We make mobility aids and sell them through dealers, who supply care homes and families and train them. Many of these customers can't fit a lift, so we need a tracked stair climber that takes a person up and down in their own manual wheelchair, guided by one attendant.

1. Carry a person of 150 kg in a chair of up to 17 kg. The chairs have 24 to 26 inch rear wheels, seats 390 to 520 mm wide, and push-handle tubes of 22 to 25 mm, spaced as wide as the seat.
2. Climb and descend straight stairs of up to 35 degrees with rises of up to 180 mm, at 4 m/min or more along the slope.
3. Stop and hold, without power, whenever the attendant lets go. Refuse to drive with a person aboard unless whatever carries the chair is locked.
4. If the supply fails on the stairs, the person can still be brought to a landing by hand.
5. Run from 12 V, draw no more than 375 W at full load, and last 30 minutes on a charge. Our dealers' 12 V, 2.5 A chargers must serve it.
6. Roll and turn on floors and landings with the person aboard.
7. Be no wider than 700 mm overall.
8. Weigh no more than 60 kg, and separate without tools for a car. The heavier part must fit in 1,100 x 500 x 350 mm.
9. Work from 0 to 40 °C on stairs with wet and gritty shoe dirt.
10. Let dealers change the tracks and the battery with hand tools.
11. We expect to build 150 a year.

We cut, fold, weld, turn, mill and assemble in house. Outside, we have regular suppliers for castings, forgings, extrusions, plastic and rubber mouldings, printed parts, gears, springs, upholstery, plating, painting, cable sets and electronics.

**Design reasoning**

**What the stairs ask**

A 150 kg person, a 17 kg chair and a climber that I expect to reach 65 kg make 232 kg. On 35 degrees the slope pulls with 232 x 9.81 x sin 35 = 1,305 N. The tracks slide on guides under 1,864 N, and a friction of 0.2 adds 373 N. At the drive wheel's cord radius of 63 mm that is 106 N·m for both tracks.

A rise of 180 mm at 35 degrees has a going of 257 mm, so the nosings are 314 mm apart.

**A track that reaches across two steps**

A straight run of one step would leave the machine balancing on a single nosing. I set the drive wheel at x = 90 mm and the heel at 718 mm. The straight run of 628 mm then just spans two pitches of 314 mm. From the heel the track climbs to an idler in the raised tail, which meets the next riser.

The nose points downstairs and the attendant stands above. I estimate the loaded centre of mass at x = 674, z = 428 mm. When the nose leaves a nosing, the plumb line lies about 22 mm downhill of the next one. That is 232 x 9.81 x 0.022 x cos 35 = 41 N·m, or about 30 N if the attendant pulls the grips uphill, 1.3 m from the nosing. A longer base would remove this, but would be harder to turn and to load. Shallower stairs with nosings more than 314 mm apart also give less than two pitches of support. Since letting go would tip the person downhill, the nose must still reach more than 22 mm farther; the exact length has to be worked out, also for shallower stairs and for taller people, whose higher centre of mass moves the plumb line farther downhill.

**One slow shaft**

Two motors could steer, but straight stairs don't need it, and unequal speeds would slew the base. Both tracks therefore share one shaft.

A 60:1 worm straight onto that shaft would turn it at 40 rpm, or 16 m/min, and load the worm wheel with the full 106 N·m. The size that fits between the rails is rated at 58. I add 17 and 55 teeth of module 2, which gives 194:1 in all.

- Speed: 2,400 / 194 = 12.4 rpm, or 4.9 m/min.
- Torque: a 300 W motor gives 1.19 N·m. Times 194 x 0.5 x 0.97 that is 112 N·m against 106, a thin margin.
- Worm wheel: 106 / 3.235 / 0.97 = 34 N·m against 58.
- Current limit of 55 A: about 200 N·m at the shaft and 64 at the worm wheel. This exceeds the lasting rating for seconds, so the supplier must confirm the short-time rating.

The shaft is 25 mm at its two 6205 bearings. The gear's key bears 112,000 / 12.5 / (37 x 3) = 81 MPa.

The worm locks itself, and a spring-applied brake stops creep. For a dead battery, a crank passes through the nose into the worm. One turn moves the track 2 mm, so a step takes about 154 turns. The crank is on the downhill side, so a second person turns it while the attendant holds the grips. Nobody should stand below the load, so the hand drive must move to the attendant's end; its route has to be worked out.

**Rails, guides and grit**

Each track runs between two 3 mm steel plates, 48 mm apart on hexagonal C45 posts. Its HDPE guide, of the ultra-high-molecular-weight grade, is 47 mm wide, so the screws clamp steel only. The heel post fixes the guide and the others stand in slots. Over 530 mm, 20 K moves it 530 x 0.00018 x 20 = 1.9 mm, and the slots allow 2.5 mm. The lowest fixed edge, round the drive shaft, is 5 mm above a nosing that lies between two lugs.

**Wheels that get out of the way**

On a floor the machine stands on its tracks and on side wheels of 80 and 100 mm, and turns on the larger pair. Fixed wheels would fail on stairs: they reach the lug tips, 12 mm below the belt face on which a nosing bears. I put each pair on a rocker whose axle floats 7 mm. A floor lifts the axle and a pin enters a notch, which locks the rocker. On stairs the axle hangs and either wheel can swing up.

The centre of mass is 66 mm ahead of the large wheels, so tilting back starts with 150 N·m, or about 250 N pushed straight down at the grips, 0.6 m behind those wheels. Each large wheel then carries up to 129 kg and is rated for 150.

**A column that goes to the chair**

A fixed column would make the attendant tip a base of about 49 kg up to every chair. Mine stands at 48 degrees for travel and swings 54 degrees, to 12 past upright, where it rests on a stop bar. Its open forks sit on a 20 mm shaft, so once unlatched and unplugged it lifts off. A sprung hook with a pedal holds it, and a separate plunger blocks the hook.

The chair hangs by its push handles on two cross arms and leans its wheels on two support arms. All four are solid 25.4 mm stainless bar. I let either pair take the person's 1,500 N alone. The support arm sees 750 x 230 / 1,609 = 107 MPa and the cross arm 750 x 216 / 1,609 = 101 MPa. The chair adds about a tenth, and 304 yields at about 205 MPa.

The carriage has ten positions over 171 mm. The clamps slide 90 mm each and hold tubes 388 to 564 mm apart.

**Making 150 a year**

- Plates, tray, bridge, cheeks and foot plates are laser cut, and bent where needed, with no tooling of their own.
- Shafts, axles and acetal rollers are turned, mostly from stock diameters.
- Gears are hobbed from 42CrMo4 and hardened. The gear case is milled from aluminium.
- The cover is vacuum formed from ASA on one tool, which asks for draft, rounded edges and a routed trim.
- The tracks are moulded in rubber, each over two bought aramid-cord bands.
- The control box, its lid and the board hood are printed in PA12.

I buy the gearmotor, motor controller, battery, side wheels, bearings, plungers, switches and belt.

**Current and cables**

The 26 Ah battery feeds a 50 A fuse, a relay, the controller and the motor. At full load the motor takes about 29 A. The stop button lies in series with the relay's coil. Two sensors confirm that the column is down and hooked. The column's cable runs inside one tube to a plug at its foot, and the base loom passes beside the battery, clear of the belts.

**Building and servicing**

The far inner plate receives its bearing housing, the tray, shaft, gearmotor, bridge and latch frame. The near plate closes the frame, and the battery drops in. Tracks, guides, idlers and outer plates follow from outside, then the cover, side wheels and column, and last the hook and its catch. With the column off, four screws free the cover. A track comes off after the cover, its side wheels and outer plate. The battery's strap is screwed on from inside the track loops, and behind closed outer plates both would have to come off for a new battery. Each outer plate therefore has a 14 mm hole in line with the strap's screw, under the cover. A long hex key reaches through it, and the screw's 9.5 mm head passes. With the column and the cover off, these two screws free the strap, and the battery lifts out.

**Check against the brief**

1. Load: met at rest for the arms, 119 against 205 MPa, and the large wheels, 129 against 150 kg; the arms' fatigue and the jolts on steps have to be worked out; the small wheels, the wheels' axle screws, the latch, the welds and the whole machine to be tested. Handle spacing met, 388 to 564 mm. Handle tubes up to 25 mm met, in a 26 mm pocket. Fit to 24 to 26 inch wheels to be tested.
2. Stairs: drive torque to be tested, because 112 against 106 N·m leaves only 6 % for error in the assumed friction and worm efficiency. Speed met, 4.9 m/min. Balance missed, with about 30 N needed at the grips.
3. Hold: missed for balance, and the brake to be tested. Interlock: to be tested for the column and its hook; missed for the carriage and clamps, which have no sensors. Each carriage plunger and clamp bolt must get one that allows driving only when locked, which adds wiring to the column. So must each clamp slide, with a catch in place of its thumb screw, whose grip no sensor can see. The seat sensor's gap grows from 0.5 to about 1.3 mm on the stairs, close to its sure range on stainless steel.
4. Hand drive: missed for a lone attendant, because the crank needs a second person below the load; also slow, and to be tested.
5. Supply: power to be tested, about 370 W estimated against 375. Thirty minutes takes about 15 Ah; to be tested, because lead-acid gives only about 60 % of its rating at 30 A, or 16 Ah. At 0 °C about 13 Ah remain, a miss, so the battery must grow or become lithium. Charging at 12 V, 2.5 A met, through a socket and key rated 5 A, in about 1.3 x 26 / 2.5 = 14 hours from empty, because lead-acid takes its last part slowly; the dealers must still say which plug they use.
6. Rolling and turning: provided when tilted back, because the lugs touch a floor when level; effort to be tested. If 250 N is too much, the large wheels must move forward.
7. Width: met, 627 mm over the support arms' caps.
8. Mass: missed, about 65 kg estimated. A lithium iron phosphate battery would save about 5 kg, if the dealers' chargers suit it, and lighter side plates must offset what the other changes add and leave a margin, because 65 less 5 only just makes 60. Separation without tools met. Base size met, 960 x 426 x about 300 mm, but its 49 kg needs two people, which the buyer has yet to accept.
9. Temperature: the guides' slots suit 0 to 40 °C, but not surely the heat of sliding, 373 x 4.9 / 60 = 30 W. The guides' running temperature has to be worked out, and the slots lengthened if it passes 46 °C. Motor and controller to be tested at 40 °C. Wet and grit to be tested.
10. Service with hand tools: met. For the battery, only the column, the cover and the strap come off.
11. Volume: the processes suit about three machines a week; the shop hours for each have to be worked out.

**Next steps**

The model that follows lacks these changes, and all five hold up its release:

1. Steady the climber on the stairs.
2. Complete the interlock.
3. Bring the crank to the attendant.
4. Shed the excess mass.
5. Fit a battery that lasts 30 minutes at 0 °C.

design.py (build123d, millimetres) builds the pieces and their assembly, and ends with product, the parts list, where each made piece names the folder of its shop programs. Its other words: bodies: what moves as one, the first standing still; joins: how the copies of a body hold; joints: a tree, each at 0 in the pose drawn; stops: copies that meet at the end of a range; couples: gears, screws, belts and cables; rolls: how it runs on the floor; springs: their two ends; cables: drawn only; order: each copy with the way it comes from, and how far; show: about six seconds of the product at work; along: threaded on before the wire is fixed; carries: the load of its use; yearly: how many are made in a year; spec: the ratings, loads, sizes and flows of such a product; drives: what moves each axis; tools: tool points with their payload. Part 1 of 4:

FILE: design.py
import functools
import math

from build123d import *


LOW = (Align.CENTER, Align.CENTER, Align.MIN)
HIGH = (Align.CENTER, Align.CENTER, Align.MAX)
FROM_X = (Align.MIN, Align.CENTER)
SIDES = (-1, 1)
THIN, SHEET, PLATE, THICK, HEAVY, SLAB = 2.28, 3.04, 4.76, 6.35, 7.94, 12.7  # stock sheet and plate
CLEAR = {3: 3.4, 4: 4.5, 5: 5.5, 6: 6.6, 8: 8.5}  # holes for screws
PITCH = {3: 0.5, 4: 0.7, 5: 0.8, 6: 1, 8: 1.25, 10: 1.5}
CLINCH = {4: (5.4, 7.9, 2), 5: (6.4, 8.7, 2), 6: (8.7, 11, 4)}  # self-clinching nuts: hole, body, height
BREAK = 0.5  # lead-in chamfers
PLAY = 0.6  # where a welded part slides or seats


def sin(degrees):
    return math.sin(math.radians(degrees))


def cos(degrees):
    return math.cos(math.radians(degrees))


def tan(degrees):
    return math.tan(math.radians(degrees))


def polar(centre, radius, angle):
    return centre[0] + radius * cos(angle), centre[1] + radius * sin(angle)


def heading(a, b):
    return math.degrees(math.atan2(b[1] - a[1], b[0] - a[0]))


def normal_between(a, b):
    """The angle of the outward normal of the straight run from circle a to circle b, going clockwise."""
    return heading(a, b) + 90 + math.degrees(math.asin((b[2] - a[2]) / math.dist(a[:2], b[:2])))


# ---------------------------------------------------------------- sizes: base
BASE_L, BASE_W, BASE_H = 960, 310, 175
DRIVE, IDLER, ROLLER = (90, 79), (895, 206), (674, 184)  # axles as (x, z)
PIVOT, TIE, BOGIE, STOP_BAR = (647, 129), (812, 160), (698, 54), (701, 107)
INNER_Y, RAIL_GAP = 90, 48  # each track runs between an inner and an outer plate
GAP_Y = INNER_Y + SHEET
RAIL_Y, OUTER_Y = GAP_Y + RAIL_GAP / 2, GAP_Y + RAIL_GAP
SKIN_Y = OUTER_Y + SHEET

# track
TRACK_W, CARCASS, CORD = 44, 7, 3
CORD_BAND = (11, 3.6)  # one at each edge: aramid cords on the pitch line, over a polyamide face that slides on the guide
LUGS, LUG_H, LUG_FOOT, LUG_TIP = 55, 12, 26, 12
TRACK_TEETH, TOOTH_R, TOOTH_W = 111, 5, 20  # pitch 18 at the cord
WHEEL_R, IDLER_R, ROLLER_R = 60, 31, 26
HEEL = (718, 89, 70)  # the run from the drive wheel to it is straight, and spans two steps of 180 x 257
TRACK_PATH = [(*DRIVE, WHEEL_R), (*ROLLER, -(ROLLER_R + LUG_H + CARCASS)), (*IDLER, IDLER_R), HEEL]
RAMP = normal_between((*IDLER, IDLER_R), HEEL)
LAND_Z = LUG_H + CARCASS

# guide and its posts
GUIDE_H, GUIDE_W, GUIDE_X, GUIDE_RAMP, POST_RISE = 34, 47, 160, 150, 20  # narrower than its posts are long, so that the screws clamp only steel
GUIDE_GROWTH = 5  # the heel's post places the guide; the others stand in slots that long, for 25 K either way
GROOVE_W, GROOVE_D = 22, 5.5  # the track's teeth run in it
POST_HEX, POST_HOLE, POST_TAP, STUD, STUD_NECK = 11.112, 13, 14, 9, (4.4, 2)  # spacers of 7/16 inch hexagon bar, tempered to class 8.8 and tightened to 8 N m
GUIDE_END = polar(polar(HEEL, HEEL[2] - GUIDE_H / 2, RAMP), GUIDE_RAMP, RAMP + 90)
POST_Z = LAND_Z + POST_RISE
HEEL_POST = polar(HEEL, HEEL[2] - POST_RISE - 3, -65)
TRAY_POSTS = [(x, POST_Z) for x in (310, 412, 612)]  # none beside the battery
PLATE_POSTS = [(208, POST_Z + 2), HEEL_POST, GUIDE_END]
POSTS = TRAY_POSTS + PLATE_POSTS

# idlers and hold-down rollers, on ball bearings 6002
SMALL_BEARING = (15, 20.4, 32, 9)  # bore, inner ring, outside, width
AXLE_COLLAR, AXLE_D, AXLE_TAP, ROLLER_BORE = 24, 19.05, 16, 27
ROLLER_SEAT = SMALL_BEARING[2] - 0.08
TIE_D, IDLER_BAR_D, TENSION, JACK_Y, JACK_L, END_TAP, TIE_TAP = 19.05, 15.875, 6, 62, 110, 20, 17
PULL = heading(TIE, IDLER)

# drive: worm reducer 60:1, then spur gears 55:17
MODULE, PINION_TEETH, GEAR_TEETH, BACKLASH, WORM_RATIO = 2, 17, 55, 0.15, 60
# The reducer is size 050 in a round flange case: hollow shaft 25 H7 x 92, faces 87 apart, spigot 70, four M8 on 85.
WORM_AXIS, WORM_FACE, WORM_HALF, WORM_SPIGOT, WORM_PCD, WORM_FLANGE, WORM_TAP = 50, 43.5, 46, 70, 85, 70, 14
WORM_DRUM, WORM_BARREL, WORM_FRONT = 100, 60, -55  # its case round the wheel and round the worm, and the worm's free end
WORM_Z, CASE_Y = 121, 36.5  # the motor lies just under the cover; the reducer's far face lies on the gear case
WORM_Y, CENTRES = CASE_Y - WORM_FACE, MODULE * (PINION_TEETH + GEAR_TEETH) / 2
PINION_DIP = math.degrees(math.asin((DRIVE[1] - WORM_Z + WORM_AXIS) / CENTRES))
PINION = polar(DRIVE, CENTRES, -PINION_DIP)
MAIN_BEARING = (25, 33.6, 52, 15)  # 6205
SHAFT_D, SHAFT_MID, SHAFT_Y, BEARING_Y, GEAR_Y, GEAR_HUB_Y = 25, 30, 129.5, 76, 52, 26
KEY = (8, 7, 4)  # DIN 6885: width, height, depth in the shaft
WHEEL_KEY_L, GEAR_KEY_L, PINION_KEY_L = 36, 45, 45  # the gear's key bears 81 MPa at the rated torque, 144 at the current limit
GEAR_W, GEAR_HOLES, GEAR_HOLE_D, GEAR_HOLE_R = 20, 6, 18, 34
HUB_D, HUB_FACE, HUB_CONE = 41, 33, 4  # a hub's face touches only its bearing's inner ring
PINION_D, PINION_NECK, PINION_W, PINION_TAP, PINION_WASHER = 25, 28, 22, 19, (11, 34, 3)
HOUSING_D, HOUSING_PILOT, PILOT_L, HOUSING_BORE, HOUSING_PCD = 84, 60, 4, 44, 72
WHEEL_W, WHEEL_TEETH, WHEEL_DISH, WHEEL_HUB_Y, WHEEL_GROOVE = 41, 22, 96, 130, 5.3
WASHER_D = 34
MOTOR_D, MOTOR_L, BRAKE_D, BRAKE_L = 76, 145, 70, 36
CASE_R, CASE_POCKET, CASE_FLOOR, CASE_EAR, CASE_TAP = (62, 50), 58.5, 8, 9, 10
CASE_BAY = (77, 10)  # a square room round the pinion, for the reducer's screws: side, corner radius
NUT_POCKET = (12, 7)  # in the case's rim, for the first post's nut: diameter, depth
HOUSING_RIM = (2 * CASE_POCKET - 0.08, 4)  # centres the gear case on the drive shaft's bearing; a spring pin takes its torque
CASE_PIN, CASE_PIN_D, CASE_PIN_L = (DRIVE[0] + 122.5, DRIVE[1]), 5, 12
CASE_SCREWS = [(DRIVE[0] + x, DRIVE[1] + z) for x, z in ((38, -51.5), (47, 46), (119, -20), (119, 20))]  # their heads are clear of the track's guide
SEAL = (40, 52, 7)  # runs on the gear's hub

# hand drive: the crank goes through the cover's nose into the worm, and turns it against the brake with 35 N
CRANK_D, CRANK_REACH, CRANK_THROW, CRANK_GRIP, CRANK_BEND = 9.525, 140, 76, 80, 16
CRANK_PIN, CRANK_SOCKET, CRANK_HOLE = (4, 16, 6), (10, 14), 25  # pin: diameter, length, distance from the tip; socket: diameter, depth

# tray, battery and electrics
TRAY_X, TRAY_Z, TRAY_SIDE, BULKHEAD_X, BULKHEAD_Y, SHELF_X, SHELF_Y = 222, 26, 52, 601, 82, 630, 45
SPLASH_Z, TRAY_EAR, TRAY_RELIEF = 74, 10, 6  # the front wall's top; how far the sides run on past the last post
FLOOR_Z = TRAY_Z + THIN
BATTERY, BATTERY_X, TERMINAL = (175, 166, 125), 424, (12, 68, 116)  # 12 V 26 Ah; terminals M5
STOP_FOOT, STOP_H, STOP_W, STOP_SCREWS = 24, 30, 120, [(BATTERY_X - 16, k * 45) for k in SIDES]
STRAP_X, STRAP_W, HANG_Z, HANG_END = 512, 30, 120, 110
BATTERY_PAD, PAD_SQUEEZED, SIDE_PAD = (STRAP_W, 150, 6), 4, (150, 7, 15)  # the side pads take up the battery's 2 either way
DRAIN = (120, 110)  # a window in the floor under the battery
DUCT_Y, GROMMET = -(INNER_Y + BATTERY[1] / 2) / 2, (53, 88, 8)  # the loom runs beside the battery; its grommet's ends and thickness
LOOM = [(57.5, 5), (64.5, 4), (71.5, 5), (78, 3), (83.5, 3)]  # height and diameter: key, base switch, column socket, sensors
LOOM_CLIP, CLIP_BORE, CLIP_EAR, CLIP_POST = (-56, 72), 14, 14, (7.1, 16)  # (y, z): behind the bulkhead it leads the loom inboard of the column's toes
STRAP_Z = FLOOR_Z + BATTERY[2] + PAD_SQUEEZED
CLIP_SCREW = (LOOM_CLIP[0], LOOM_CLIP[1] - CLIP_EAR)
BRIDGE_X, BRIDGE_LEG, BRIDGE_SCREWS = (140, 205, 258), (136, 215), [(226, HANG_Z), (248, HANG_Z)]
BRIDGE_KNEE = 30  # leaves each leg a neck of 20, which bears the base when it is lifted by its handle
BOARD_AT, BOARD, BOARD_HOLES, BOARD_GAP = (330, 97), (112, 70, 1.6), (102, 60), 10
BACK_PLUGS, LOW_PLUGS = (-11, 13), (-36, -17, -2, 14, 34)  # from the board's middle: column, sensors; supply, controller, relay, base switch, key
HOOD_WALL, HOOD_GAP, HOOD_ROOM, HOOD_BOSS = 2, 2, 14, (9, 6.4)  # gap round the board, room over it; the bosses' outside and bore
CONTROLLER, RELAY, FUSE = (262, 22), (326, 55), (374, 52)
CONTROLLER_EAR, RELAY_EAR, FUSE_EAR = 56, 22, 27
UNIT_SCREWS = [(x, y + k * ear) for k in SIDES for (x, y), ear in ((CONTROLLER, CONTROLLER_EAR), (RELAY, RELAY_EAR), (FUSE, FUSE_EAR))]
PANEL_X, PANEL_Z, PANEL_LEG = (714, 786), 112, 84
PANEL_SCREWS = [(724, 94), (752, 94)]
PANEL_UNITS = COLUMN_SOCKET, CHARGE_SOCKET, KEY_SWITCH, BASE_SWITCH = (732, -42, 16), (768, 68, 16), (768, 36, 16), (768, -50, 12)  # x, y, hole

# side wheels
SMALL_WHEEL, LARGE_WHEEL = (602, 80, 25), (740, 100, 30)  # x, diameter, width
# A floor lifts both wheels and with them the axle, in its slots: each rocker's pin enters a notch, and the large wheels stand as anti-tip wheels.
# On the stairs the axle hangs, the pins are free, and either wheel swings up behind the track's carcass to let a nosing by.
ROCKER_Y, BOGIE_DROP, ROCK = 159, 7, (-36, 15)  # the large wheel up, the small one up
ROCK_PIN_R, ROCK_PIN_D = 37, 12.7  # straight above the axle
BOGIE_LOW = (BOGIE[0], BOGIE[1] - BOGIE_DROP)
BOGIE_D, JOURNAL_D, BUSH_D, BOGIE_HUB = 19.05, 16, 18, (28.575, 21.4)
SHOULDER_Y = SKIN_Y + 0.4
HUB_Y = SHOULDER_Y + 1.1
JOURNAL_Y = HUB_Y + BOGIE_HUB[1] + 0.4
TYRE_IN = 11

# cover
COVER_T, COVER_DRAFT, COVER_EDGE, HEM_Z = 3, 1.5, 8, 72
NOSE, HUMP, VALLEY, LOBE = (80, 95, 80), (674, 180, 42), (727, 206, -15), (897, 212, 63)
COVER_PROFILE = [(2, 20, 5), NOSE, (615, 190, -15), HUMP, VALLEY, LOBE, (961, 20, 5)]
RECESS_Y, RECESS_Z, RECESS_WALL, RECESS_X = 89, 162, 48, (200, 345)
PAD_X, PAD_Y, PAD_NOSE, PAD_EDGE = 20, 36, 30, 6
WELL_X, WELL_Y, WELL_R, WELL_Z, WELL_DRAFT = 607, 85, 10, 147, 1
WELL_EDGE = [(631, 162, -15), (*ROLLER, 17), (712, 180, -15), (*IDLER, 16), (930, 227, -15)]
ARCH, NOSE_HEM, TAIL_HEM, HEM_BEND = (89, 91, 60), 110, 212, (614, 884)
TIE_NOTCH, IDLER_NOTCH = (808, 167, 16), (*IDLER, 13)
TRIM_R = 8  # the router leaves it in inside corners
COVER_SCREWS = [(620, k * 28) for k in SIDES]

# nose handle
HANDLE_X, HANDLE_L, HANDLE_Y, HANDLE_APEX, HANDLE_BEND, HANDLE_R, ROD_D, ROD_HOLE = 150, 67, 55, 13, 55, 12, 7.938, 8.1
HANDLE_BAR, BRACKET_T, BRACKET_X, BRACKET_Y, TONGUE_Y, HANDLE_SLOT = (12.7, 126), 12.7, (-9, 7, 24, 29), 40, 10.5, 8.3
BRACKET_EDGE = 3
HANDLE_Z, HANDLE_UP = RECESS_Z + HANDLE_SLOT / 2, 111
HANDLE_SCREWS = [(HANDLE_X + 17, k * 26) for k in SIDES]

# ---------------------------------------------------------------- sizes: column, as s along it and n toward the passenger
LEAN, SWING, FORK = 48, 54, (9, -13)  # swung forward it leans 12 degrees past upright: it stays there, and reaches the chair's back
TUBE_W, TUBE_H, TUBE_WALL, TUBE_R, TUBE_S, COLUMN_Y = 19.05, 28.575, 3, 4, (25, 1072), 76
TUBE_Y, FACE_N = COLUMN_Y - TUBE_W / 2, TUBE_H / 2
PIVOT_D, PIVOT_MID, PIVOT_CONE, STOP_BAR_D = 20, 25.4, 3, 15.875
PIVOT_COLLAR, TIE_COLLAR = 28.575, 22.225  # they set the cheeks apart
FOOT_S, FOOT_TOP, JAW_L, JAW_FLARE, TOE_ROOT, TOE_L, TOE_W = 262, 12, 20, (10, 4), 51, 63, 20
TOE_HEEL = 46  # the plate's depth under the fork, inside the arc on which the stop bar passes
WEB_S, WEB_N = (118, 184), -45
LATCH, LATCH_D, LATCH_PLAY, BEAK = (204, -42), 19.05, 0.7, 9  # the hook's beak reaches that far past the bar's middle
SUPPORT, SUPPORT_D, SUPPORT_Y, SUPPORT_DROP, SUPPORT_WAY, SUPPORT_BEND, SUPPORT_R = (236, -7), 25.4, (137, 312), 111, 240, 60, 42
WELD_GAP = 0.3  # in a hole that a bar is welded into
HOLE_S, HOLE_PITCH, HOLE_D, HOLES_BELOW = 602, 19, 8.6, 5
HOLES_ABOVE = 4
INDEX_HOLES = [HOLE_S + k * HOLE_PITCH for k in range(-HOLES_BELOW, HOLES_ABOVE + 1)]
CABLE_HOLES, CABLE_HOLE_D = (69, 1034), 12

# latch but for its pedal; points about the hook's pin
HOOK, HOOK_OPEN, CHEEK_Y, PIN_D, PIN_HOLE = (198, -112), 18, 6.35, 8, 8.25
HOOK_STOP, HOOK_BACK, CATCH, CATCH_D, SPRING_EYE, SPRING_PIN = (28, 72), -15, (15, 45), 9.5, (-7, 45), (-72, 34)
SENSOR, SENSOR_GAP = (HOOK_BACK + 1.5, 30), 1  # set by its thread to lose the hook before the beak leaves the bar
SEAT_SENSOR, SENSOR_TAB, TAB_N = (158, -25), (24, 26), -58  # (s, y): sees the foot's web when the column is down
SEAT_GAP = 0.5  # set with the latch bar in its saddle; the stainless web stays in range when the column hangs on the hook
PEDAL, PEDAL_RISE, PEDAL_AT = (32, 50), 42, 31
LATCH_SPRING = (12, 1.3, 52.3)

# carriage and clamps; u runs along a cross arm
CARRIAGE_S, CARRIAGE_SIDE, KEEPER = (592, 684), 14, (50.8, 12.7)
CARRIAGE_Y, CARRIAGE_N = COLUMN_Y + PLAY, FACE_N + PLAY
KEEPER_S, KEEPER_N, KEEPER_PITCH, KEEPER_TAP = CARRIAGE_S[1] - KEEPER[0] / 2, -CARRIAGE_N - KEEPER[1] / 2, 32, 10
CARRIAGE_OUT = CARRIAGE_Y + SLAB
RAISE, LOWER = HOLE_PITCH * HOLES_ABOVE, HOLE_PITCH * HOLES_BELOW
ARM_S, ARM_D, ARM_L, ARM_ROOT, ARM_CHAMFER, SWEEP = 660, 25.4, 216, 12, 2, 12
SLEEVE_U, SLEEVE_L, SLEEVE_D, SLEEVE_BORE, CLAMP_TRAVEL, GUIDE_SLOT, GUIDE_DEPTH = 145, 70, 31.75, 25.8, 90, 5.3, 4.7
BARREL_U, BARREL_L, BARREL_D, BARREL_N, BARREL_BORE, BARREL_END = 110, 80, 22.225, 46.5, 16, 3  # the pocket between arm and bolt is 26, for canes to 25.4
BOLT_D, BOLT_L, BOLT_OUT, BOLT_TRAVEL, KNOB_AT, KNOB = 15.7, 68, 38, 30, 10, (6, 4, 12, 9)  # knob: neck and head
KNOB_SLOT, KNOB_TAP = KNOB[0] + 0.3, 7
BOLT_U = BARREL_U + BARREL_L + BOLT_OUT - BOLT_L
BOLT_SPRING = (14.5, 1, BOLT_U - BARREL_U - BARREL_END)
CLAMP_WEB_L, PEG_U, PEG = 56, 120, (12.7, 38)
PLUNGER_L, PLUNGER_THREAD, PLUNGER_STROKE, BALL_D = 19, 12, 8, 22
BELT_S, BELT_W, BELT_T = 748, 50, 2
KEEPER_BACK = KEEPER_N - KEEPER[1] / 2
BELT_TAIL_Y, CLIP_Y, KEEPER_ROWS = -45, 46, [KEEPER_S + k * 14 for k in SIDES]  # on the keeper's back: the belt's screws, and those of the crank's clips
CRANK_CLIP, CRANK_S = (12, 8), 745  # from a clip's screw to the crank, and the crank's height; where the stowed crank's tip lies

# headrest and controls
PAD_S, PAD, PAD_R, VINYL, PLY = 979, (180, 194, 47), 12, 1, 9
SLIDER_S, SLIDER_T, SLIDER_TONGUE, HEAD_TRAVEL = (878, 1018), 8, 11, 70
HEAD_CLAMP_S, HEAD_CLAMP, HEAD_SCREWS = 950, (40, 152), [(s, k * 40) for s in (915, 1000) for k in SIDES]
T_NUT = (5.5, 8, 15, 1)  # barrel and flange of a pronged nut M4
HEAD_PIN = (5, 40, 30)  # diameter, length, distance from the knob
BAR_S, BAR, BAR_HOLE, GRIP = 1056, (19.05, 2, 456), 19.4, (26, 124)
BOX_S, BOX_Y, BOX_N, BOX_WALL, BOX_R = (1018, 1094), 107, -24, 3, 6
BOX_SCREWS, BUTTON_Y = [(s, k * 46) for s in (1028, 1084) for k in SIDES], 90
LAMP_Y, LAMP_D = 27, 8
LID_N, LID_T = FACE_N + 0.2, 3.5

COLUMN = Location((PIVOT[0], 0, PIVOT[1]), (0, -LEAN, 0)) * Pos(-FORK[0], 0, -FORK[1])


def on_column(point):
    """A point (x, z) of the base as (s, n) of the latched column."""
    return polar(FORK, math.dist(PIVOT, point), heading(PIVOT, point) - LEAN)


def by_hook(point):
    return HOOK[0] + point[0], HOOK[1] + point[1]


# ---------------------------------------------------------------- outlines
def wrap(circles, grow=0):
    """A closed band laid clockwise round circles (x, y, r); r < 0 is a hollow. Gives its arcs and straights."""
    edges = []
    for before, circle, after in zip(circles[-1:] + circles[:-1], circles, circles[1:] + circles[:1]):
        on, off, r = normal_between(before, circle), normal_between(circle, after), circle[2] + grow
        turn = (on - off) % 360 if circle[2] > 0 else -((off - on) % 360)
        edges.append(Edge.make_three_point_arc(*(polar(circle, r, on - turn * k) for k in (0, 0.5, 1))))
        edges.append(Edge.make_line(polar(circle, r, off), polar(after, after[2] + grow, off)))
    return edges


def upward(face):
    return face if face.normal_at().Z > 0 else -face


def band(circles, grow=0):
    """The face inside such a band."""
    return upward(Face(Wire(wrap(circles, grow))))


def outline(points):
    """A face through corners (x, y), or (x, y, r) where the corner is rounded."""
    face = upward(Face(Wire.make_polygon([p[:2] for p in points])))
    for p in points:
        if len(p) > 2:
            face = face.fillet_2d(p[2], [min(face.vertices(), key=lambda v: math.dist((v.X, v.Y), p[:2]))])
    return upward(face)


def arc_slot(centre, radius, start, sweep_angle, width):
    """A slot along an arc."""
    a, m, b = start, start + sweep_angle / 2, start + sweep_angle
    inner, outer = radius - width / 2, radius + width / 2
    arc = Edge.make_three_point_arc
    return upward(Face(Wire([
        arc(*(polar(centre, outer, t) for t in (a, m, b))), arc(polar(centre, outer, b), polar(polar(centre, radius, b), width / 2, b + 90), polar(centre, inner, b)),
        arc(*(polar(centre, inner, t) for t in (b, m, a))), arc(polar(centre, inner, a), polar(polar(centre, radius, a), width / 2, a - 90), polar(centre, outer, a))])))


def steps(start, *sections):
    """The points (r, z) of a stepped shaft's outside; each section is (diameter, end z). Both ends are chamfered."""
    points, z = [], start
    for d, end in sections:
        points += [(d / 2, z), (d / 2, end)]
        z = end
    (r0, z0), (r1, z1) = points[0], points[-1]
    return [(r0 - BREAK, z0), (r0, z0 + BREAK), *points[1:-1], (r1, z1 - BREAK), (r1 - BREAK, z1)]


def turn(outside, inside=None):
    """Revolves a section about Z into the part being built; both lists run toward +Z."""
    inside = inside or [(0, outside[0][1]), (0, outside[-1][1])]
    revolve(Plane.XZ * outline(outside + inside[::-1]), Axis.Z)


def bored(d, start, end):
    """A plain bore with a lead-in at both ends."""
    return [(d / 2 + BREAK, start), (d / 2, start + BREAK), (d / 2, end - BREAK), (d / 2 + BREAK, end)]


def drill_point(d):
    return d / 2 / tan(59)


def tap_depths(m, depth):
    """For a thread of that depth: how far the tap and the drill go."""
    return depth + PITCH[m], depth + 3 * PITCH[m]


def tapped(m, depth, at, way):
    """Cuts a blind tapped hole into the part being built, from the point at, along way."""
    core, (thread, deep) = m - PITCH[m], tap_depths(m, depth)
    section = outline([(0, -1), (m / 2, -1), (m / 2, thread), (core / 2, thread), (core / 2, deep), (0, deep + drill_point(core))])
    add(Plane(at, z_dir=way) * Solid.revolve(Plane.XZ * section, 360, Axis.Z), mode=Mode.SUBTRACT)


def bore(d, depth, at, way):
    """Cuts a plain hole into the part being built."""
    add(Solid.make_cylinder(d / 2, depth, Plane(at, z_dir=way)), mode=Mode.SUBTRACT)


def holes(d, points):
    """Cuts round holes into the sketch being built."""
    with Locations(*points):
        Circle(d / 2, mode=Mode.SUBTRACT)


def upright_slot(top, drop, width):
    """Cuts a slot into the sketch being built, from the point top downward."""
    with Locations((top[0], top[1] - drop / 2)):
        SlotCenterToCenter(drop, width, rotation=90, mode=Mode.SUBTRACT)


def channel(half, top, bottom, t, r):
    """The section of a U with its back on top: outside half width, top and lower edge, thickness, inside radius."""
    return outline([(-half, bottom), (-half, top, r + t), (half, top, r + t), (half, bottom), (half - t, bottom), (half - t, top - t, r), (t - half, top - t, r), (t - half, bottom)])


def thread(m, start, end, male=False, pitch=None):
    return {"male": male, "d": m, "pitch": pitch or PITCH[m], "from": list(start), "to": list(end)}


# ---------------------------------------------------------------- frame
def rail_holes():
    """The holes that the inner and the outer plate share."""
    holes(CLEAR[6], TRAY_POSTS)
    holes(CLEAR[8], [ROLLER, TIE])
    upright_slot(BOGIE, BOGIE_DROP, BOGIE_D + 0.25)
    with Locations(IDLER):
        SlotCenterToCenter(2 * TENSION, CLEAR[8], rotation=PULL, mode=Mode.SUBTRACT)


def board_points():
    return [(BOARD_AT[0] + i * BOARD_HOLES[0] / 2, BOARD_AT[1] + k * BOARD_HOLES[1] / 2) for i in SIDES for k in SIDES]


def housing_points():
    return [polar((0, 0), HOUSING_PCD / 2, a) for a in (0, 90, 180, 270)]


STANDOFF_D = 4.2
TAIL_R = 24  # the inner plate's end round the idler's axle; it leaves the last post's clinch nut its distance from the edge


def make_inner_plate():
    with BuildPart() as part:
        with BuildSketch():
            add(band([(*DRIVE, CASE_R[0]), (620, 160, -15), (*ROLLER, 16), (*VALLEY[:2], VALLEY[2] - 7), (*IDLER, TAIL_R), (*HEEL[:2], HEEL[2] - 10), (210, 4, -25), (*PINION, CASE_R[1])]))
            rail_holes()
            holes(CLINCH[6][0], PLATE_POSTS)
            holes(HOUSING_PILOT + 0.2, [DRIVE])
            holes(CLEAR[8], [PIVOT, STOP_BAR])
            holes(CASE_PIN_D, [CASE_PIN])
            holes(CLEAR[5], [(DRIVE[0] + x, DRIVE[1] + z) for x, z in housing_points()] + CASE_SCREWS + BRIDGE_SCREWS + [(STRAP_X, HANG_Z)])
            holes(CLEAR[4], PANEL_SCREWS)
            holes(STANDOFF_D, board_points())
        extrude(amount=SHEET)
    return part.part


def make_outer_plate():
    with BuildPart() as part:
        with BuildSketch():
            add(band([(GUIDE_X - 4, POST_Z, 10), (166, 130, 10), (625, 165, -25), (*ROLLER, 16), (*VALLEY[:2], VALLEY[2] - 7), (*IDLER, IDLER_R + 2), (*HEEL[:2], HEEL[2] - 10)]))
            rail_holes()
            holes(CLEAR[6], PLATE_POSTS)
            add(arc_slot(BOGIE_LOW, ROCK_PIN_R, 90 - ROCK[1], ROCK[1] - ROCK[0], ROCK_PIN_D + PLAY), mode=Mode.SUBTRACT)
            upright_slot(polar(BOGIE, ROCK_PIN_R, 90), BOGIE_DROP - 1, ROCK_PIN_D + PLAY)  # the notch that locks the rocker
            holes(14, [(STRAP_X, HANG_Z)])  # a hex key reaches the battery strap's screw through it, and the screw comes out
            with Locations((300, 106)):  # a window under the cover, well ahead of the side wheels' load
                RectangleRounded(180, 42, 12, mode=Mode.SUBTRACT)
        extrude(amount=SHEET)
    return part.part


def guide_circles():
    r = GUIDE_H / 2
    return [(GUIDE_X, LAND_Z + r, r), (*HEEL[:2], GUIDE_H - HEEL[2]), (*GUIDE_END, r), HEEL]


def guide_plan():
    with BuildSketch() as plan:
        add(band(guide_circles()))
        upright_slot(BOGIE, BOGIE_DROP, BOGIE_D + 6)  # room for the side wheels' axle
        holes(POST_HOLE, [HEEL_POST])
        for at in POSTS:
            if at != HEEL_POST:
                with Locations(at):
                    SlotCenterToCenter(GUIDE_GROWTH, POST_HOLE, rotation=RAMP + 90 if at == GUIDE_END else 0, mode=Mode.SUBTRACT)
    return plan.sketch


def make_guide():  # of the ultra-high molecular weight grade
    with BuildPart() as part:
        extrude(guide_plan(), amount=GUIDE_W / 2, both=True)
        with BuildSketch():
            add(band(TRACK_PATH, 1))
            add(band(TRACK_PATH, -GROOVE_D), mode=Mode.SUBTRACT)
        extrude(amount=GROOVE_W / 2, both=True, mode=Mode.SUBTRACT)
    return part.part


def tie_rod(d, length, m, depth):
    """A bar with a tapped hole in each end, about its middle."""
    turn(steps(-length / 2, (d, length / 2)))
    for k in SIDES:
        tapped(m, depth, (0, 0, k * length / 2), (0, 0, -k))


def stud_outside():
    return [(2.3, -STUD), (3, 0.7 - STUD), (3, -STUD_NECK[1]), (STUD_NECK[0] / 2, -STUD_NECK[1]), (STUD_NECK[0] / 2, 0)]


def make_post():
    with BuildPart() as part:
        with BuildSketch():
            RegularPolygon(POST_HEX / 2, 6, major_radius=False)
        extrude(amount=RAIL_GAP)
        turn(stud_outside())
        tapped(6, POST_TAP, (0, 0, RAIL_GAP), (0, 0, -1))
    return part.part


def make_tray():
    r, start, end = 2, TRAY_X + TRAY_RELIEF, BULKHEAD_X - TRAY_RELIEF
    with BuildPart() as part:
        with BuildSketch(Plane.YZ.offset(start)):
            add(channel(INNER_Y, -TRAY_Z, -TRAY_SIDE, THIN, r).rotate(Axis.Z, 180))
        extrude(amount=end - start)
        with Locations(*[(end, k * (INNER_Y - THIN / 2), FLOOR_Z + r) for k in SIDES]):
            Box(TRAY_POSTS[-1][0] + TRAY_EAR - end, THIN, TRAY_SIDE - FLOOR_Z - r, align=(Align.MIN, Align.CENTER, Align.MIN))
        with BuildSketch(Plane.XZ):
            back, shelf = BULKHEAD_X + THIN, WELL_Z - THIN
            add(outline([(end, TRAY_Z), (back, TRAY_Z, r + THIN), (back, shelf, r), (SHELF_X, shelf), (SHELF_X, WELL_Z), (BULKHEAD_X, WELL_Z, r + THIN), (BULKHEAD_X, FLOOR_Z, r), (end, FLOOR_Z)]))
            add(outline([(start, TRAY_Z), (TRAY_X, TRAY_Z, r + THIN), (TRAY_X, SPLASH_Z), (TRAY_X + THIN, SPLASH_Z), (TRAY_X + THIN, FLOOR_Z, r), (start, FLOOR_Z)]))
        extrude(amount=BULKHEAD_Y, both=True)
        bore(CLIP_POST[0], THIN, (BULKHEAD_X, *CLIP_SCREW), (1, 0, 0))
        with Locations(*[(BULKHEAD_X, k * (SHELF_Y + 25), WELL_Z - 10) for k in SIDES]):
            Box(2 * (SHELF_X - BULKHEAD_X), 50, 10, align=LOW, mode=Mode.SUBTRACT)
        with BuildSketch(Plane.XY.offset(TRAY_Z)):
            with Locations((BATTERY_X + BATTERY[0] / 2, 0)):
                RectangleRounded(*DRAIN, 12)
        extrude(amount=THIN, mode=Mode.SUBTRACT)
        for x, z in TRAY_POSTS:
            bore(CLINCH[6][0], 2 * INNER_Y, (x, -INNER_Y, z), (0, 1, 0))
        for x, y in UNIT_SCREWS + STOP_SCREWS:
            bore(CLINCH[4][0], THIN, (x, y, TRAY_Z), (0, 0, 1))
        for x, y in COVER_SCREWS:
            bore(CLINCH[4][0], THIN, (x, y, WELL_Z), (0, 0, -1))
    return part.part


def make_battery_stop():
    with BuildPart() as part:
        with BuildSketch(Plane.XZ):
            add(outline([(-STOP_FOOT, 0), (0, 0, 2 + THIN), (0, STOP_H), (-THIN, STOP_H), (-THIN, THIN, 2), (-STOP_FOOT, THIN)]))
        extrude(amount=STOP_W / 2, both=True)
        for x, y in STOP_SCREWS:
            bore(CLEAR[4], THIN, (x - BATTERY_X, y, 0), (0, 0, 1))
    return part.part


def make_battery_strap():
    with BuildPart() as part:
        with BuildSketch(Plane.YZ):
            add(channel(INNER_Y, STRAP_Z + SHEET, HANG_END, SHEET, 3))
        extrude(amount=STRAP_W / 2, both=True)
        bore(CLINCH[5][0], 2 * INNER_Y, (0, -INNER_Y, HANG_Z), (0, 1, 0))
    return part.part


def make_bridge():  # joins the rails over the reducer and carries the nose handle
    (front, back, end), (short, deep), top = BRIDGE_X, BRIDGE_LEG, RECESS_Z - COVER_T
    with BuildPart() as part:
        with BuildSketch(Plane.YZ):
            add(channel(INNER_Y, top, HANG_END, SHEET, 3))
        extrude(amount=end)
        with BuildSketch(Plane.XZ):
            add(outline([(front, top + 1), (front, short, 3), (deep - BRIDGE_KNEE, short, 5), (deep, HANG_END, 5), (end, HANG_END, 5), (end, short, 5), (back, short + 10, 3), (back, top + 1)]))
            holes(CLINCH[5][0], BRIDGE_SCREWS)
        extrude(amount=INNER_Y + 1, both=True, mode=Mode.INTERSECT)
        for x, y in HANDLE_SCREWS:
            bore(CLINCH[6][0], SHEET, (x, y, top), (0, 0, -1))
    return part.part


def make_panel():  # ties the rails at the tail, and carries the sockets, the key and the base's own switch
    with BuildPart() as part:
        with BuildSketch(Plane.YZ.offset(PANEL_X[0])):
            add(channel(INNER_Y, PANEL_Z, PANEL_LEG, THIN, 2))
        extrude(amount=PANEL_X[1] - PANEL_X[0])
        for x, z in PANEL_SCREWS:
            bore(CLINCH[4][0], 2 * INNER_Y, (x, -INNER_Y, z), (0, 1, 0))
        for x, y, d in PANEL_UNITS:
            bore(d + 0.3, THIN, (x, y, PANEL_Z), (0, 0, -1))
    return part.part


def make_loom_grommet():  # a comb that holds the cables against the near plate and off the bulkhead's edge
    with BuildPart() as part:
        with BuildSketch():
            Polygon((-INNER_Y, GROMMET[0]), (-BULKHEAD_Y, GROMMET[0]), (-BULKHEAD_Y, GROMMET[1]), (-INNER_Y, GROMMET[1]), align=None)
            for z, d in LOOM:
                with Locations((-INNER_Y, z)):
                    SlotCenterToCenter(2 * (INNER_Y + DUCT_Y), d, mode=Mode.SUBTRACT)
        extrude(amount=GROMMET[2])
    return part.part


def make_board():
    with BuildPart() as part:
        with BuildSketch():
            RectangleRounded(*BOARD[:2], 2)
            with GridLocations(*BOARD_HOLES, 2, 2):
                Circle(1.6, mode=Mode.SUBTRACT)
        extrude(amount=BOARD[2])
    return part.part


def make_board_hood():  # sheds what the tracks throw over the plate; the plugs leave it downward and backward
    length, height = (size + 2 * HOOD_GAP for size in BOARD[:2])
    plate_face, ceiling = SHEET - BOARD_GAP, BOARD[2] + HOOD_ROOM
    with BuildPart() as part:
        with Locations((-HOOD_WALL / 2, -HOOD_WALL / 2, plate_face)):
            Box(length + HOOD_WALL, height + HOOD_WALL, ceiling + HOOD_WALL - plate_face, align=LOW)
        fillet([e for e in part.edges() if e.center().X < length / 2 - 1 and e.center().Y < height / 2 - 1 and e.center().Z > plate_face + 1], HOOD_WALL)
        with Locations((0, 0, plate_face)):
            Box(length, height, ceiling - plate_face, align=LOW, mode=Mode.SUBTRACT)
        with Locations((0, 0, BOARD[2])), GridLocations(*BOARD_HOLES, 2, 2):
            Cylinder(HOOD_BOSS[0] / 2, HOOD_ROOM, align=LOW)
        with Locations((0, 0, ceiling + HOOD_WALL)), GridLocations(*BOARD_HOLES, 2, 2):
            CounterBoreHole(CLEAR[3] / 2, HOOD_BOSS[1] / 2, HOOD_ROOM)
    return part.part


# ---------------------------------------------------------------- tracks and their wheels
def stations(count, first):
    """Places spaced evenly along the track's cord, on its inner face, with Y pointing outward."""
    cord = wrap(TRACK_PATH, CORD)
    cord, places = cord[1:] + cord[:1], []
    pitch = sum(edge.length for edge in cord) / count
    along = first * pitch
    for edge in cord:
        while along < edge.length and len(places) < count:
            at, way = edge.position_at(along / edge.length), edge.tangent_at(along / edge.length)
            places.append(Location(at, heading((0, 0), (way.X, way.Y))) * Pos(0, -CORD))
            along += pitch
        along -= edge.length
    return places


def make_track_cord():
    with BuildPart() as part:
        with BuildSketch():
            add(band(TRACK_PATH, CORD_BAND[1]))
            add(band(TRACK_PATH), mode=Mode.SUBTRACT)
        extrude(amount=CORD_BAND[0] / 2, both=True)
    return part.part


CORD_PLACES = [Pos(0, 0, k * (TRACK_W - CORD_BAND[0]) / 2) for k in SIDES]  # the bands lie taut on the mould's core


def make_track():
    with BuildPart() as part:
        with BuildSketch():
            add(band(TRACK_PATH, CARCASS))
            with Locations(*stations(LUGS, 0.4)):
                Polygon((-LUG_FOOT / 2, CARCASS - 3), (LUG_FOOT / 2, CARCASS - 3), (LUG_TIP / 2, CARCASS + LUG_H), (-LUG_TIP / 2, CARCASS + LUG_H), align=None)
            add(band(TRACK_PATH), mode=Mode.SUBTRACT)
        extrude(amount=TRACK_W / 2, both=True)
        with BuildSketch():
            with Locations(*stations(TRACK_TEETH, 0)):
                Circle(TOOTH_R)
        extrude(amount=TOOTH_W / 2, both=True)
        add([place * make_track_cord() for place in CORD_PLACES], mode=Mode.SUBTRACT)
    return part.part


def hub_keyway(bore_d, key):
    """How far a hub's keyway reaches from the axis."""
    return bore_d / 2 + key[1] - key[2] + 0.3


def cut_keyway(bore_d, key, start, end):
    with Locations((0, 0, start)):
        Box(hub_keyway(bore_d, key), key[0], end - start, align=(Align.MIN, Align.CENTER, Align.MIN), mode=Mode.SUBTRACT)


def wheel_section():
    """Outside and inside of the drive wheel; z = 0 lies against the bearing."""
    start = BEARING_Y + MAIN_BEARING[3]
    back, face, floor = RAIL_Y - WHEEL_W / 2 - start, RAIL_Y + WHEEL_W / 2 - start, WHEEL_HUB_Y - start
    return ([(HUB_FACE / 2, 0), (HUB_D / 2, HUB_CONE), *steps(0, (HUB_D, back), (2 * WHEEL_R, face))[2:]], [*bored(SHAFT_D, 0, floor), (WHEEL_DISH / 2 - 3, floor), (WHEEL_DISH / 2, floor + 3), (WHEEL_DISH / 2, face)])


def make_drive_wheel():
    outside, inside = wheel_section()
    with BuildPart() as part:
        turn(outside, inside)
        with BuildSketch():
            with PolarLocations(WHEEL_R, WHEEL_TEETH, 90):
                Circle(WHEEL_GROOVE)
        extrude(amount=outside[-1][1], mode=Mode.SUBTRACT)
        cut_keyway(SHAFT_D, KEY, 0, outside[-1][1])
    return part.part


def make_end_washer():
    with BuildPart() as part:
        with BuildSketch():
            Circle(WASHER_D / 2)
            holes(CLEAR[8], [(0, 0)])
        extrude(amount=SHEET)
    return part.part


def roller_bore():
    r, seat, half = ROLLER_SEAT / 2, AXLE_COLLAR / 2, TRACK_W / 2
    return [(r + BREAK, -half), (r, BREAK - half), (r, -seat), (ROLLER_BORE / 2, -seat), (ROLLER_BORE / 2, seat), (r, seat), (r, half - BREAK), (r + BREAK, half)]


def idler_outside():
    return steps(-TRACK_W / 2, (2 * IDLER_R, -GROOVE_W / 2), (2 * (IDLER_R - GROOVE_D), GROOVE_W / 2), (2 * IDLER_R, TRACK_W / 2))


def make_idler():
    with BuildPart() as part:
        turn(idler_outside(), roller_bore())
    return part.part


def make_roller():  # holds the upper run down, under the cover's hump
    with BuildPart() as part:
        turn(steps(-TRACK_W / 2, (2 * ROLLER_R, TRACK_W / 2)), roller_bore())
    return part.part


def axle_outside():
    return steps(-RAIL_GAP / 2, (SMALL_BEARING[0], -AXLE_COLLAR / 2), (AXLE_D, AXLE_COLLAR / 2), (SMALL_BEARING[0], RAIL_GAP / 2))


def make_idler_sleeve():
    with BuildPart() as part:
        turn(axle_outside())
        bore(CLEAR[8], RAIL_GAP, (0, 0, -RAIL_GAP / 2), (0, 0, 1))
    return part.part


def make_roller_axle():
    with BuildPart() as part:
        turn(axle_outside())
        for k in SIDES:
            tapped(8, AXLE_TAP, (0, 0, k * RAIL_GAP / 2), (0, 0, -k))
    return part.part


def make_idler_bar():
    with BuildPart() as part:
        tie_rod(IDLER_BAR_D, 2 * INNER_Y, 8, TIE_TAP)
        for k in SIDES:
            bore(6, 2 * IDLER_BAR_D, (-IDLER_BAR_D, 0, k * JACK_Y), (1, 0, 0))
    return part.part


def tie_outside():
    return steps(-INNER_Y, (TIE_D, -CHEEK_Y), (TIE_COLLAR, CHEEK_Y), (TIE_D, INNER_Y))


def make_tie_shaft():
    with BuildPart() as part:
        turn(tie_outside())
        for k in SIDES:
            tapped(8, TIE_TAP, (0, 0, k * INNER_Y), (0, 0, -k))
    return part.part


def make_stop_bar():  # the column's toes meet it when it is swung forward
    with BuildPart() as part:
        tie_rod(STOP_BAR_D, 2 * INNER_Y, 8, AXLE_TAP)
    return part.part


# ---------------------------------------------------------------- drive
def involute_gear(teeth):
    """The outline of a spur gear with a tooth on +X, pressure angle 20 degrees."""
    pitch = MODULE * teeth / 2
    base, tip, root = pitch * cos(20), pitch + MODULE, pitch - 1.25 * MODULE
    roll = lambda r: math.degrees(math.tan(a := math.acos(min(base / r, 1))) - a)
    half = lambda r: math.degrees((math.pi * MODULE / 2 - BACKLASH) / 2 / pitch) + roll(pitch) - roll(r)
    low = root + 0.3 * MODULE
    radii = [low + (tip - low) * k / 5 for k in range(6)]
    foot, edges = half(low) + math.degrees(0.25 * MODULE / root), []
    for a in (360 * k / teeth for k in range(teeth)):
        at = lambda r, angle: Vector(polar((0, 0), r, a + angle))
        edges += [Edge.make_line(at(root, -foot), at(low, -half(low))), Edge.make_spline([at(r, -half(r)) for r in radii]),
                  Edge.make_three_point_arc(at(tip, -half(tip)), at(tip, 0), at(tip, half(tip))),
                  Edge.make_spline([at(r, half(r)) for r in radii[::-1]]), Edge.make_line(at(low, half(low)), at(root, foot)),
                  Edge.make_line(at(root, foot), at(root, 360 / teeth - foot))]
    return upward(Face(Wire(edges)))


GEAR_L, GEAR_Z, SEAL_LEAD = BEARING_Y - GEAR_HUB_Y, GEAR_Y - GEAR_HUB_Y, (3, 1)  # the lead-in for the seal's lip: length, depth


def gear_hub():
    r = SEAL[0] / 2
    return [(r - SEAL_LEAD[1], 0), (r, SEAL_LEAD[0]), (r, GEAR_Z), (HUB_D / 2, GEAR_Z + GEAR_W), (HUB_FACE / 2, GEAR_L)]


def make_gear():
    with BuildPart() as part:
        with BuildSketch(Plane.XY.offset(GEAR_Z)):
            add(involute_gear(GEAR_TEETH))
            with PolarLocations(GEAR_HOLE_R, GEAR_HOLES, 30):
                Circle(GEAR_HOLE_D / 2, mode=Mode.SUBTRACT)
        extrude(amount=GEAR_W)
        turn(gear_hub())
        revolve(Plane.XZ * outline([(0, 0), *bored(SHAFT_D, 0, GEAR_L), (0, GEAR_L)]), Axis.Z, mode=Mode.SUBTRACT)
        cut_keyway(SHAFT_D, KEY, 0, GEAR_L)
    return part.part


def key_seat(d, key, middle, length):
    """The floor of a round-ended seat for a key in the +X side of a shaft along Z, to be cut outward from there."""
    with BuildSketch(Plane.YZ.offset(d / 2 - key[2])) as seat:
        with Locations((0, middle)):
            SlotOverall(length, key[0], rotation=90)
    return seat.sketch


PINION_Z, PINION_KEY_Z = (WORM_Y - WORM_HALF + 0.5, WORM_Y + WORM_HALF, GEAR_Y - 1, GEAR_Y - 1 + PINION_W), 10
WHEEL_KEY_Y, GEAR_KEY_Y = (BEARING_Y + MAIN_BEARING[3] + SHAFT_Y) / 2, (GEAR_HUB_Y + BEARING_Y) / 2
SHAFT_KEYS = [(-WHEEL_KEY_Y, WHEEL_KEY_L), (WHEEL_KEY_Y, WHEEL_KEY_L), (GEAR_KEY_Y, GEAR_KEY_L)]


def make_pinion():
    end, shoulder, teeth, face = PINION_Z
    with BuildPart() as part:
        turn([*steps(end, (PINION_D, shoulder), (PINION_NECK, teeth))[:-2], (PINION_NECK / 2, teeth)])
        with BuildSketch(Plane.XY.offset(teeth)):
            add(involute_gear(PINION_TEETH))
        extrude(amount=face - teeth)
        extrude(key_seat(PINION_D, KEY, PINION_KEY_Z, PINION_KEY_L), amount=PINION_D, mode=Mode.SUBTRACT)
        tapped(10, PINION_TAP, (0, 0, end), (0, 0, 1))
    return part.part


def shaft_outside():
    return steps(-SHAFT_Y, (SHAFT_D, -BEARING_Y), (SHAFT_MID, GEAR_HUB_Y), (SHAFT_D, SHAFT_Y))


def make_drive_shaft():
    with BuildPart() as part:
        turn(shaft_outside())
        for middle, length in SHAFT_KEYS:
            extrude(key_seat(SHAFT_D, KEY, middle, length), amount=KEY[1], mode=Mode.SUBTRACT)
        for k in SIDES:
            tapped(8, END_TAP, (0, 0, k * SHAFT_Y), (0, 0, -k))
    return part.part


def housing_section():
    flange, seat, width = INNER_Y - BEARING_Y, MAIN_BEARING[2] - 0.015, MAIN_BEARING[3]  # the seat is M7
    rim = flange - HOUSING_RIM[1]
    return ([*steps(0, (HOUSING_D, rim))[:2], (HOUSING_D / 2, rim), *steps(rim, (HOUSING_RIM[0], flange), (HOUSING_PILOT, flange + PILOT_L))],
            [(seat / 2 + BREAK, 0), (seat / 2, BREAK), (seat / 2, width), (HOUSING_BORE / 2, width), (HOUSING_BORE / 2, flange + PILOT_L)])


def make_bearing_housing():
    with BuildPart() as part:
        turn(*housing_section())
        for x, y in housing_points():
            bore(5, INNER_Y - BEARING_Y, (x, y, 0), (0, 0, 1))
    return part.part


def on_case(point):
    """A point (x, z) of the base on the gear case, whose Y points down from the drive shaft."""
    return point[0] - DRIVE[0], DRIVE[1] - point[1]


CASE_H, CASE_PIN_DEPTH = INNER_Y - CASE_Y, CASE_PIN_L - SHEET + 1
CASE_HOLES = [on_case(at) for at in CASE_SCREWS]
WORM_SEAT, CASE_PIN_HOLE, NUT_HOLE = on_case(PINION), on_case(CASE_PIN), on_case(PLATE_POSTS[0])
WORM_HOLES = [polar((0, 0), WORM_PCD / 2, a) for a in (45, 135, 225, 315)]
SEAT_HOLES = [(WORM_SEAT[0] + x, WORM_SEAT[1] + y) for x, y in WORM_HOLES]


def case_outline():
    return band([(0, 0, CASE_R[0]), (*WORM_SEAT, CASE_R[1]), (*NUT_HOLE, CASE_EAR + 1), (*CASE_HOLES[3], CASE_EAR), (*CASE_HOLES[1], CASE_EAR)])


def case_pocket():
    with BuildSketch() as pocket:
        Circle(CASE_POCKET)
        with Locations(WORM_SEAT):
            RectangleRounded(CASE_BAY[0], CASE_BAY[0], CASE_BAY[1])
        fillet([v for v in pocket.vertices() if v.X > 0 and math.isclose(math.hypot(v.X, v.Y), CASE_POCKET)], 4)
    return pocket.sketch


def make_gear_case():  # packed with grease; the far inner plate, on liquid gasket, is its lid
    with BuildPart() as part:
        with BuildSketch():
            add(case_outline())
            holes(SEAL[1], [(0, 0)])
            holes(WORM_SPIGOT, [WORM_SEAT])
            holes(CLEAR[8], SEAT_HOLES)
        extrude(amount=CASE_H)
        extrude(Pos(0, 0, CASE_FLOOR) * case_pocket(), amount=CASE_H, mode=Mode.SUBTRACT)
        for x, y in CASE_HOLES:
            tapped(5, CASE_TAP, (x, y, CASE_H), (0, 0, -1))
        for at, d, depth in ((CASE_PIN_HOLE, CASE_PIN_D, CASE_PIN_DEPTH), (NUT_HOLE, *NUT_POCKET)):
            with Locations((*at, CASE_H - depth)):
                Cylinder(d / 2, depth, align=LOW, mode=Mode.SUBTRACT)
                Cone(0, d / 2, drill_point(d), align=HIGH, mode=Mode.SUBTRACT)
    return part.part


CRANK_LINE = [(0, 0), (CRANK_REACH, 0), (CRANK_REACH, CRANK_THROW), (CRANK_REACH + CRANK_GRIP, CRANK_THROW)]

def make_crank():  # its tip is at x = 0
    with BuildPart() as part:
        with BuildLine() as line:
            FilletPolyline(*CRANK_LINE, radius=CRANK_BEND)
        with BuildSketch(Plane.YZ) as section:
            Circle(CRANK_D / 2)
        sweep(section.sketch, line.line)
        bore(CRANK_PIN[0], 2 * CRANK_D, (CRANK_PIN[2], -CRANK_D, 0), (0, 1, 0))
    return part.part


# ---------------------------------------------------------------- side wheels
def bogie_axle_outside():
    return steps(-JOURNAL_Y, (JOURNAL_D - 0.1, -SHOULDER_Y), (BOGIE_D, SHOULDER_Y), (JOURNAL_D - 0.1, JOURNAL_Y))


def make_bogie_axle():
    with BuildPart() as part:
        turn(bogie_axle_outside())
        for k in SIDES:
            tapped(8, AXLE_TAP, (0, 0, k * JOURNAL_Y), (0, 0, -k))
    return part.part


WHEEL_AXLES = [(x - BOGIE[0], d / 2 - BOGIE[1]) for x, d, _ in (SMALL_WHEEL, LARGE_WHEEL)]


def make_rocker():
    with BuildPart() as part:
        with BuildSketch():
            add(band([(*WHEEL_AXLES[0], 13), (0, ROCK_PIN_R, 12), (*WHEEL_AXLES[1], 13), (0, 0, 21), (-48, -44, -40)]))
            holes(BOGIE_HUB[0] + 0.2, [(0, 0)])
            holes(ROCK_PIN_D + 0.2, [(0, ROCK_PIN_R)])
            holes(8, WHEEL_AXLES)
        extrude(amount=HEAVY)
    return part.part


def make_rocker_hub():
    with BuildPart() as part:
        turn(steps(0, BOGIE_HUB), bored(BUSH_D, 0, BOGIE_HUB[1]))
    return part.part


ROCK_PIN_L = 27  # flush with the rocker's face, and right through the outer plate


def make_rocker_pin():
    with BuildPart() as part:
        Cylinder(ROCK_PIN_D / 2, ROCK_PIN_L, align=LOW)
    return part.part


# ---------------------------------------------------------------- latch
def pivot_outside():
    """Its cones lead the column's forks in sideways."""
    foot, r = COLUMN_Y - PLAY / 2, PIVOT_D / 2
    half = [(PIVOT_COLLAR / 2, CHEEK_Y), (PIVOT_MID / 2, CHEEK_Y), (PIVOT_MID / 2, foot - PIVOT_CONE), (r, foot), (r, INNER_Y - BREAK), (r - BREAK, INNER_Y)]
    return [(r, -z) for r, z in half[::-1]] + half


def make_pivot_shaft():
    with BuildPart() as part:
        turn(pivot_outside())
        for k in SIDES:
            tapped(8, AXLE_TAP, (0, 0, k * INNER_Y), (0, 0, -k))
    return part.part


STOP_PIN = by_hook(polar((0, 0), *HOOK_STOP))
PINS = [HOOK, STOP_PIN, by_hook(SPRING_PIN)]
TAB_HOLE = (0, SEAT_SENSOR[1] + CHEEK_Y + PLATE)


def make_cheek():  # its saddle takes the column's latch bar
    (s, n), r = LATCH, LATCH_D / 2
    seat = polar(LATCH, LATCH_PLAY, heading(FORK, LATCH) + 90)
    with BuildPart() as part:
        with BuildSketch():
            add(band([(*FORK, 20), (112, -25, -30), (s - 34, n - 3, -10), (s - 14, n - 5, 5), (s + 17, n - 9, 9), (*HOOK, 16), (*on_column(TIE), 17)]))
            holes(2 * (r + LATCH_PLAY), [seat])
            holes(PIVOT_MID + 0.2, [FORK])
            holes(TIE_D + 0.2, [on_column(TIE)])
            holes(PIN_HOLE, PINS)
            holes(12, [by_hook(CATCH)])
            holes(8, [by_hook(SENSOR)])
        extrude(amount=PLATE)
    return part.part


def pedal_point(along, below=0):
    return polar(polar((0, 0), PEDAL_RISE - below, 90 - LEAN), along, -LEAN)


def make_hook():  # the bar pulls on the beak beyond the pin, which draws the hook shut
    s, n = LATCH[0] - HOOK[0], LATCH[1] - HOOK[1] + LATCH_D / 2 + LATCH_PLAY
    throat, tip = s + LATCH_D / 2 + 2 * LATCH_PLAY, s - BEAK
    with BuildPart() as part:
        with BuildSketch():
            add(outline([(HOOK_BACK, -11, 10), (HOOK_BACK, 53, 4), (throat, 56, 5), (throat, n, 3), (tip, n, 1), (tip, n + 4, 1), (throat + 6, n + 30, 4), (throat + 17, n + 22, 6), (throat + 17, 30, 4),
                         pedal_point(PEDAL_AT - 17), pedal_point(PEDAL_AT + 13), (*pedal_point(PEDAL_AT + 13, 8), 2)]))
            holes(PIN_HOLE, [(0, 0)])
            holes(CATCH_D, [CATCH])
            holes(5, [SPRING_EYE])
            add(arc_slot((0, 0), HOOK_STOP[0], HOOK_STOP[1], HOOK_OPEN, PIN_HOLE), mode=Mode.SUBTRACT)
        extrude(amount=THICK)
    return part.part


def make_sensor_tab():  # its edge y = 0 is welded to the near cheek
    with BuildPart() as part:
        with BuildSketch():
            Rectangle(*SENSOR_TAB, align=(Align.CENTER, Align.MAX))
            holes(8, [TAB_HOLE])
        extrude(amount=PLATE)
    return part.part


def make_pedal():
    with BuildPart() as part:
        with BuildSketch():
            RectangleRounded(*PEDAL, 6)
        extrude(amount=SHEET)
    return part.part


PIN_GRIP = 2 * (CHEEK_Y + PLATE) + PLAY
PIN_GROOVE = (6, 0.8)  # for an E-clip DIN 6799


def pin_outside():
    return steps(-2, (12, 0), (PIN_D, PIN_GRIP), (PIN_GROOVE[0], PIN_GRIP + PIN_GROOVE[1]), (PIN_D, PIN_GRIP + 3))


def make_latch_pin():
    with BuildPart() as part:
        turn(pin_outside())
    return part.part


def coil(outside, wire, length):
    with BuildPart() as part:
        Cylinder(outside / 2, length, align=LOW)
        Cylinder(outside / 2 - wire, length, align=LOW, mode=Mode.SUBTRACT)
    return part.part


def make_latch_spring():
    return coil(*LATCH_SPRING)


# ---------------------------------------------------------------- cover and nose handle
@functools.cache
def cover_form(wall=0):
    """The formed shape before it is trimmed: its outside, or with wall its inside."""
    floor = RECESS_Z - wall
    with BuildPart() as recess:
        with BuildLine(Plane.XZ) as run:
            bend = CenterArc(NOSE[:2], floor - NOSE[1], 90, 87)
            Line((RECESS_X[1] + 20, floor), bend @ 0)
            Line(bend @ 1, bend @ 1 + bend % 1 * 120)
        with BuildSketch(Plane.YZ.offset(RECESS_X[1] + 20)) as trough:
            foot, depth = RECESS_Y + wall * tan(RECESS_WALL / 2), BASE_H - RECESS_Z - 0.5
            brink = RECESS_Y + depth / tan(RECESS_WALL) + wall * tan(RECESS_WALL / 2 + 4)
            half = [(foot, floor, COVER_EDGE + wall), (brink, floor + (brink - foot) * tan(RECESS_WALL), COVER_EDGE - wall), (brink + 20, floor + (brink - foot) * tan(RECESS_WALL) + 20 * tan(8))]
            add(outline(half + [(-y, *rest) for y, *rest in half[::-1]]))
        sweep(trough.sketch, run.line)
        with BuildSketch(Plane.XZ) as wedge:  # it runs down the nose, and fades out toward the back
            slope = (BASE_H - RECESS_Z) / (RECESS_X[1] - RECESS_X[0])
            start, end = ((x, floor + slope * (x - RECESS_X[0])) for x in (RECESS_X[0] - 30, RECESS_X[1] + 30))
            Polygon(start, (end[0], start[1]), end, align=None)
        extrude(wedge.sketch, amount=BASE_W, both=True, mode=Mode.SUBTRACT)
    with BuildPart() as pad:
        with BuildSketch(Plane.XZ):
            add(band([(PAD_X + 2, 20, 8), (PAD_X + PAD_NOSE, RECESS_Z - PAD_NOSE - 1.5, PAD_NOSE), (NOSE[0] + 10, RECESS_Z - 8.5, 8), (NOSE[0] + 10, 20, 8)], -wall))
        extrude(amount=PAD_Y - wall, both=True)
        fillet([e for e in pad.edges() if abs(e.center().Y) > 1], PAD_EDGE - wall)
    with BuildPart() as well:
        with BuildSketch(Plane.XY.offset(WELL_Z - 40)):
            with Locations((WELL_X - wall + 40 * tan(WELL_DRAFT), 0)):
                grow = wall - 40 * tan(WELL_DRAFT)
                RectangleRounded(BASE_L / 2, 2 * (WELL_Y + grow), WELL_R + grow, align=FROM_X)
        extrude(amount=180, taper=-WELL_DRAFT)
    with BuildPart() as form:
        with BuildSketch(Plane.XZ):
            add(band(COVER_PROFILE, -wall))
        extrude(amount=BASE_W, both=True)
        for side in SIDES:
            split(bisect_by=Plane((0, side * (BASE_W / 2 - wall), HEM_Z), z_dir=(0, side * cos(COVER_DRAFT), sin(COVER_DRAFT))), keep=Keep.BOTTOM)
        fillet([e for e in form.edges() if abs(e.center().Y) > WELL_Y], COVER_EDGE - wall)
        add(well.part, mode=Mode.SUBTRACT)
        fillet([e for e in form.edges(Select.NEW) if e.bounding_box().max.Z > WELL_Z], COVER_EDGE - wall)
        add(recess.part - pad.part, mode=Mode.SUBTRACT)
    return form.part
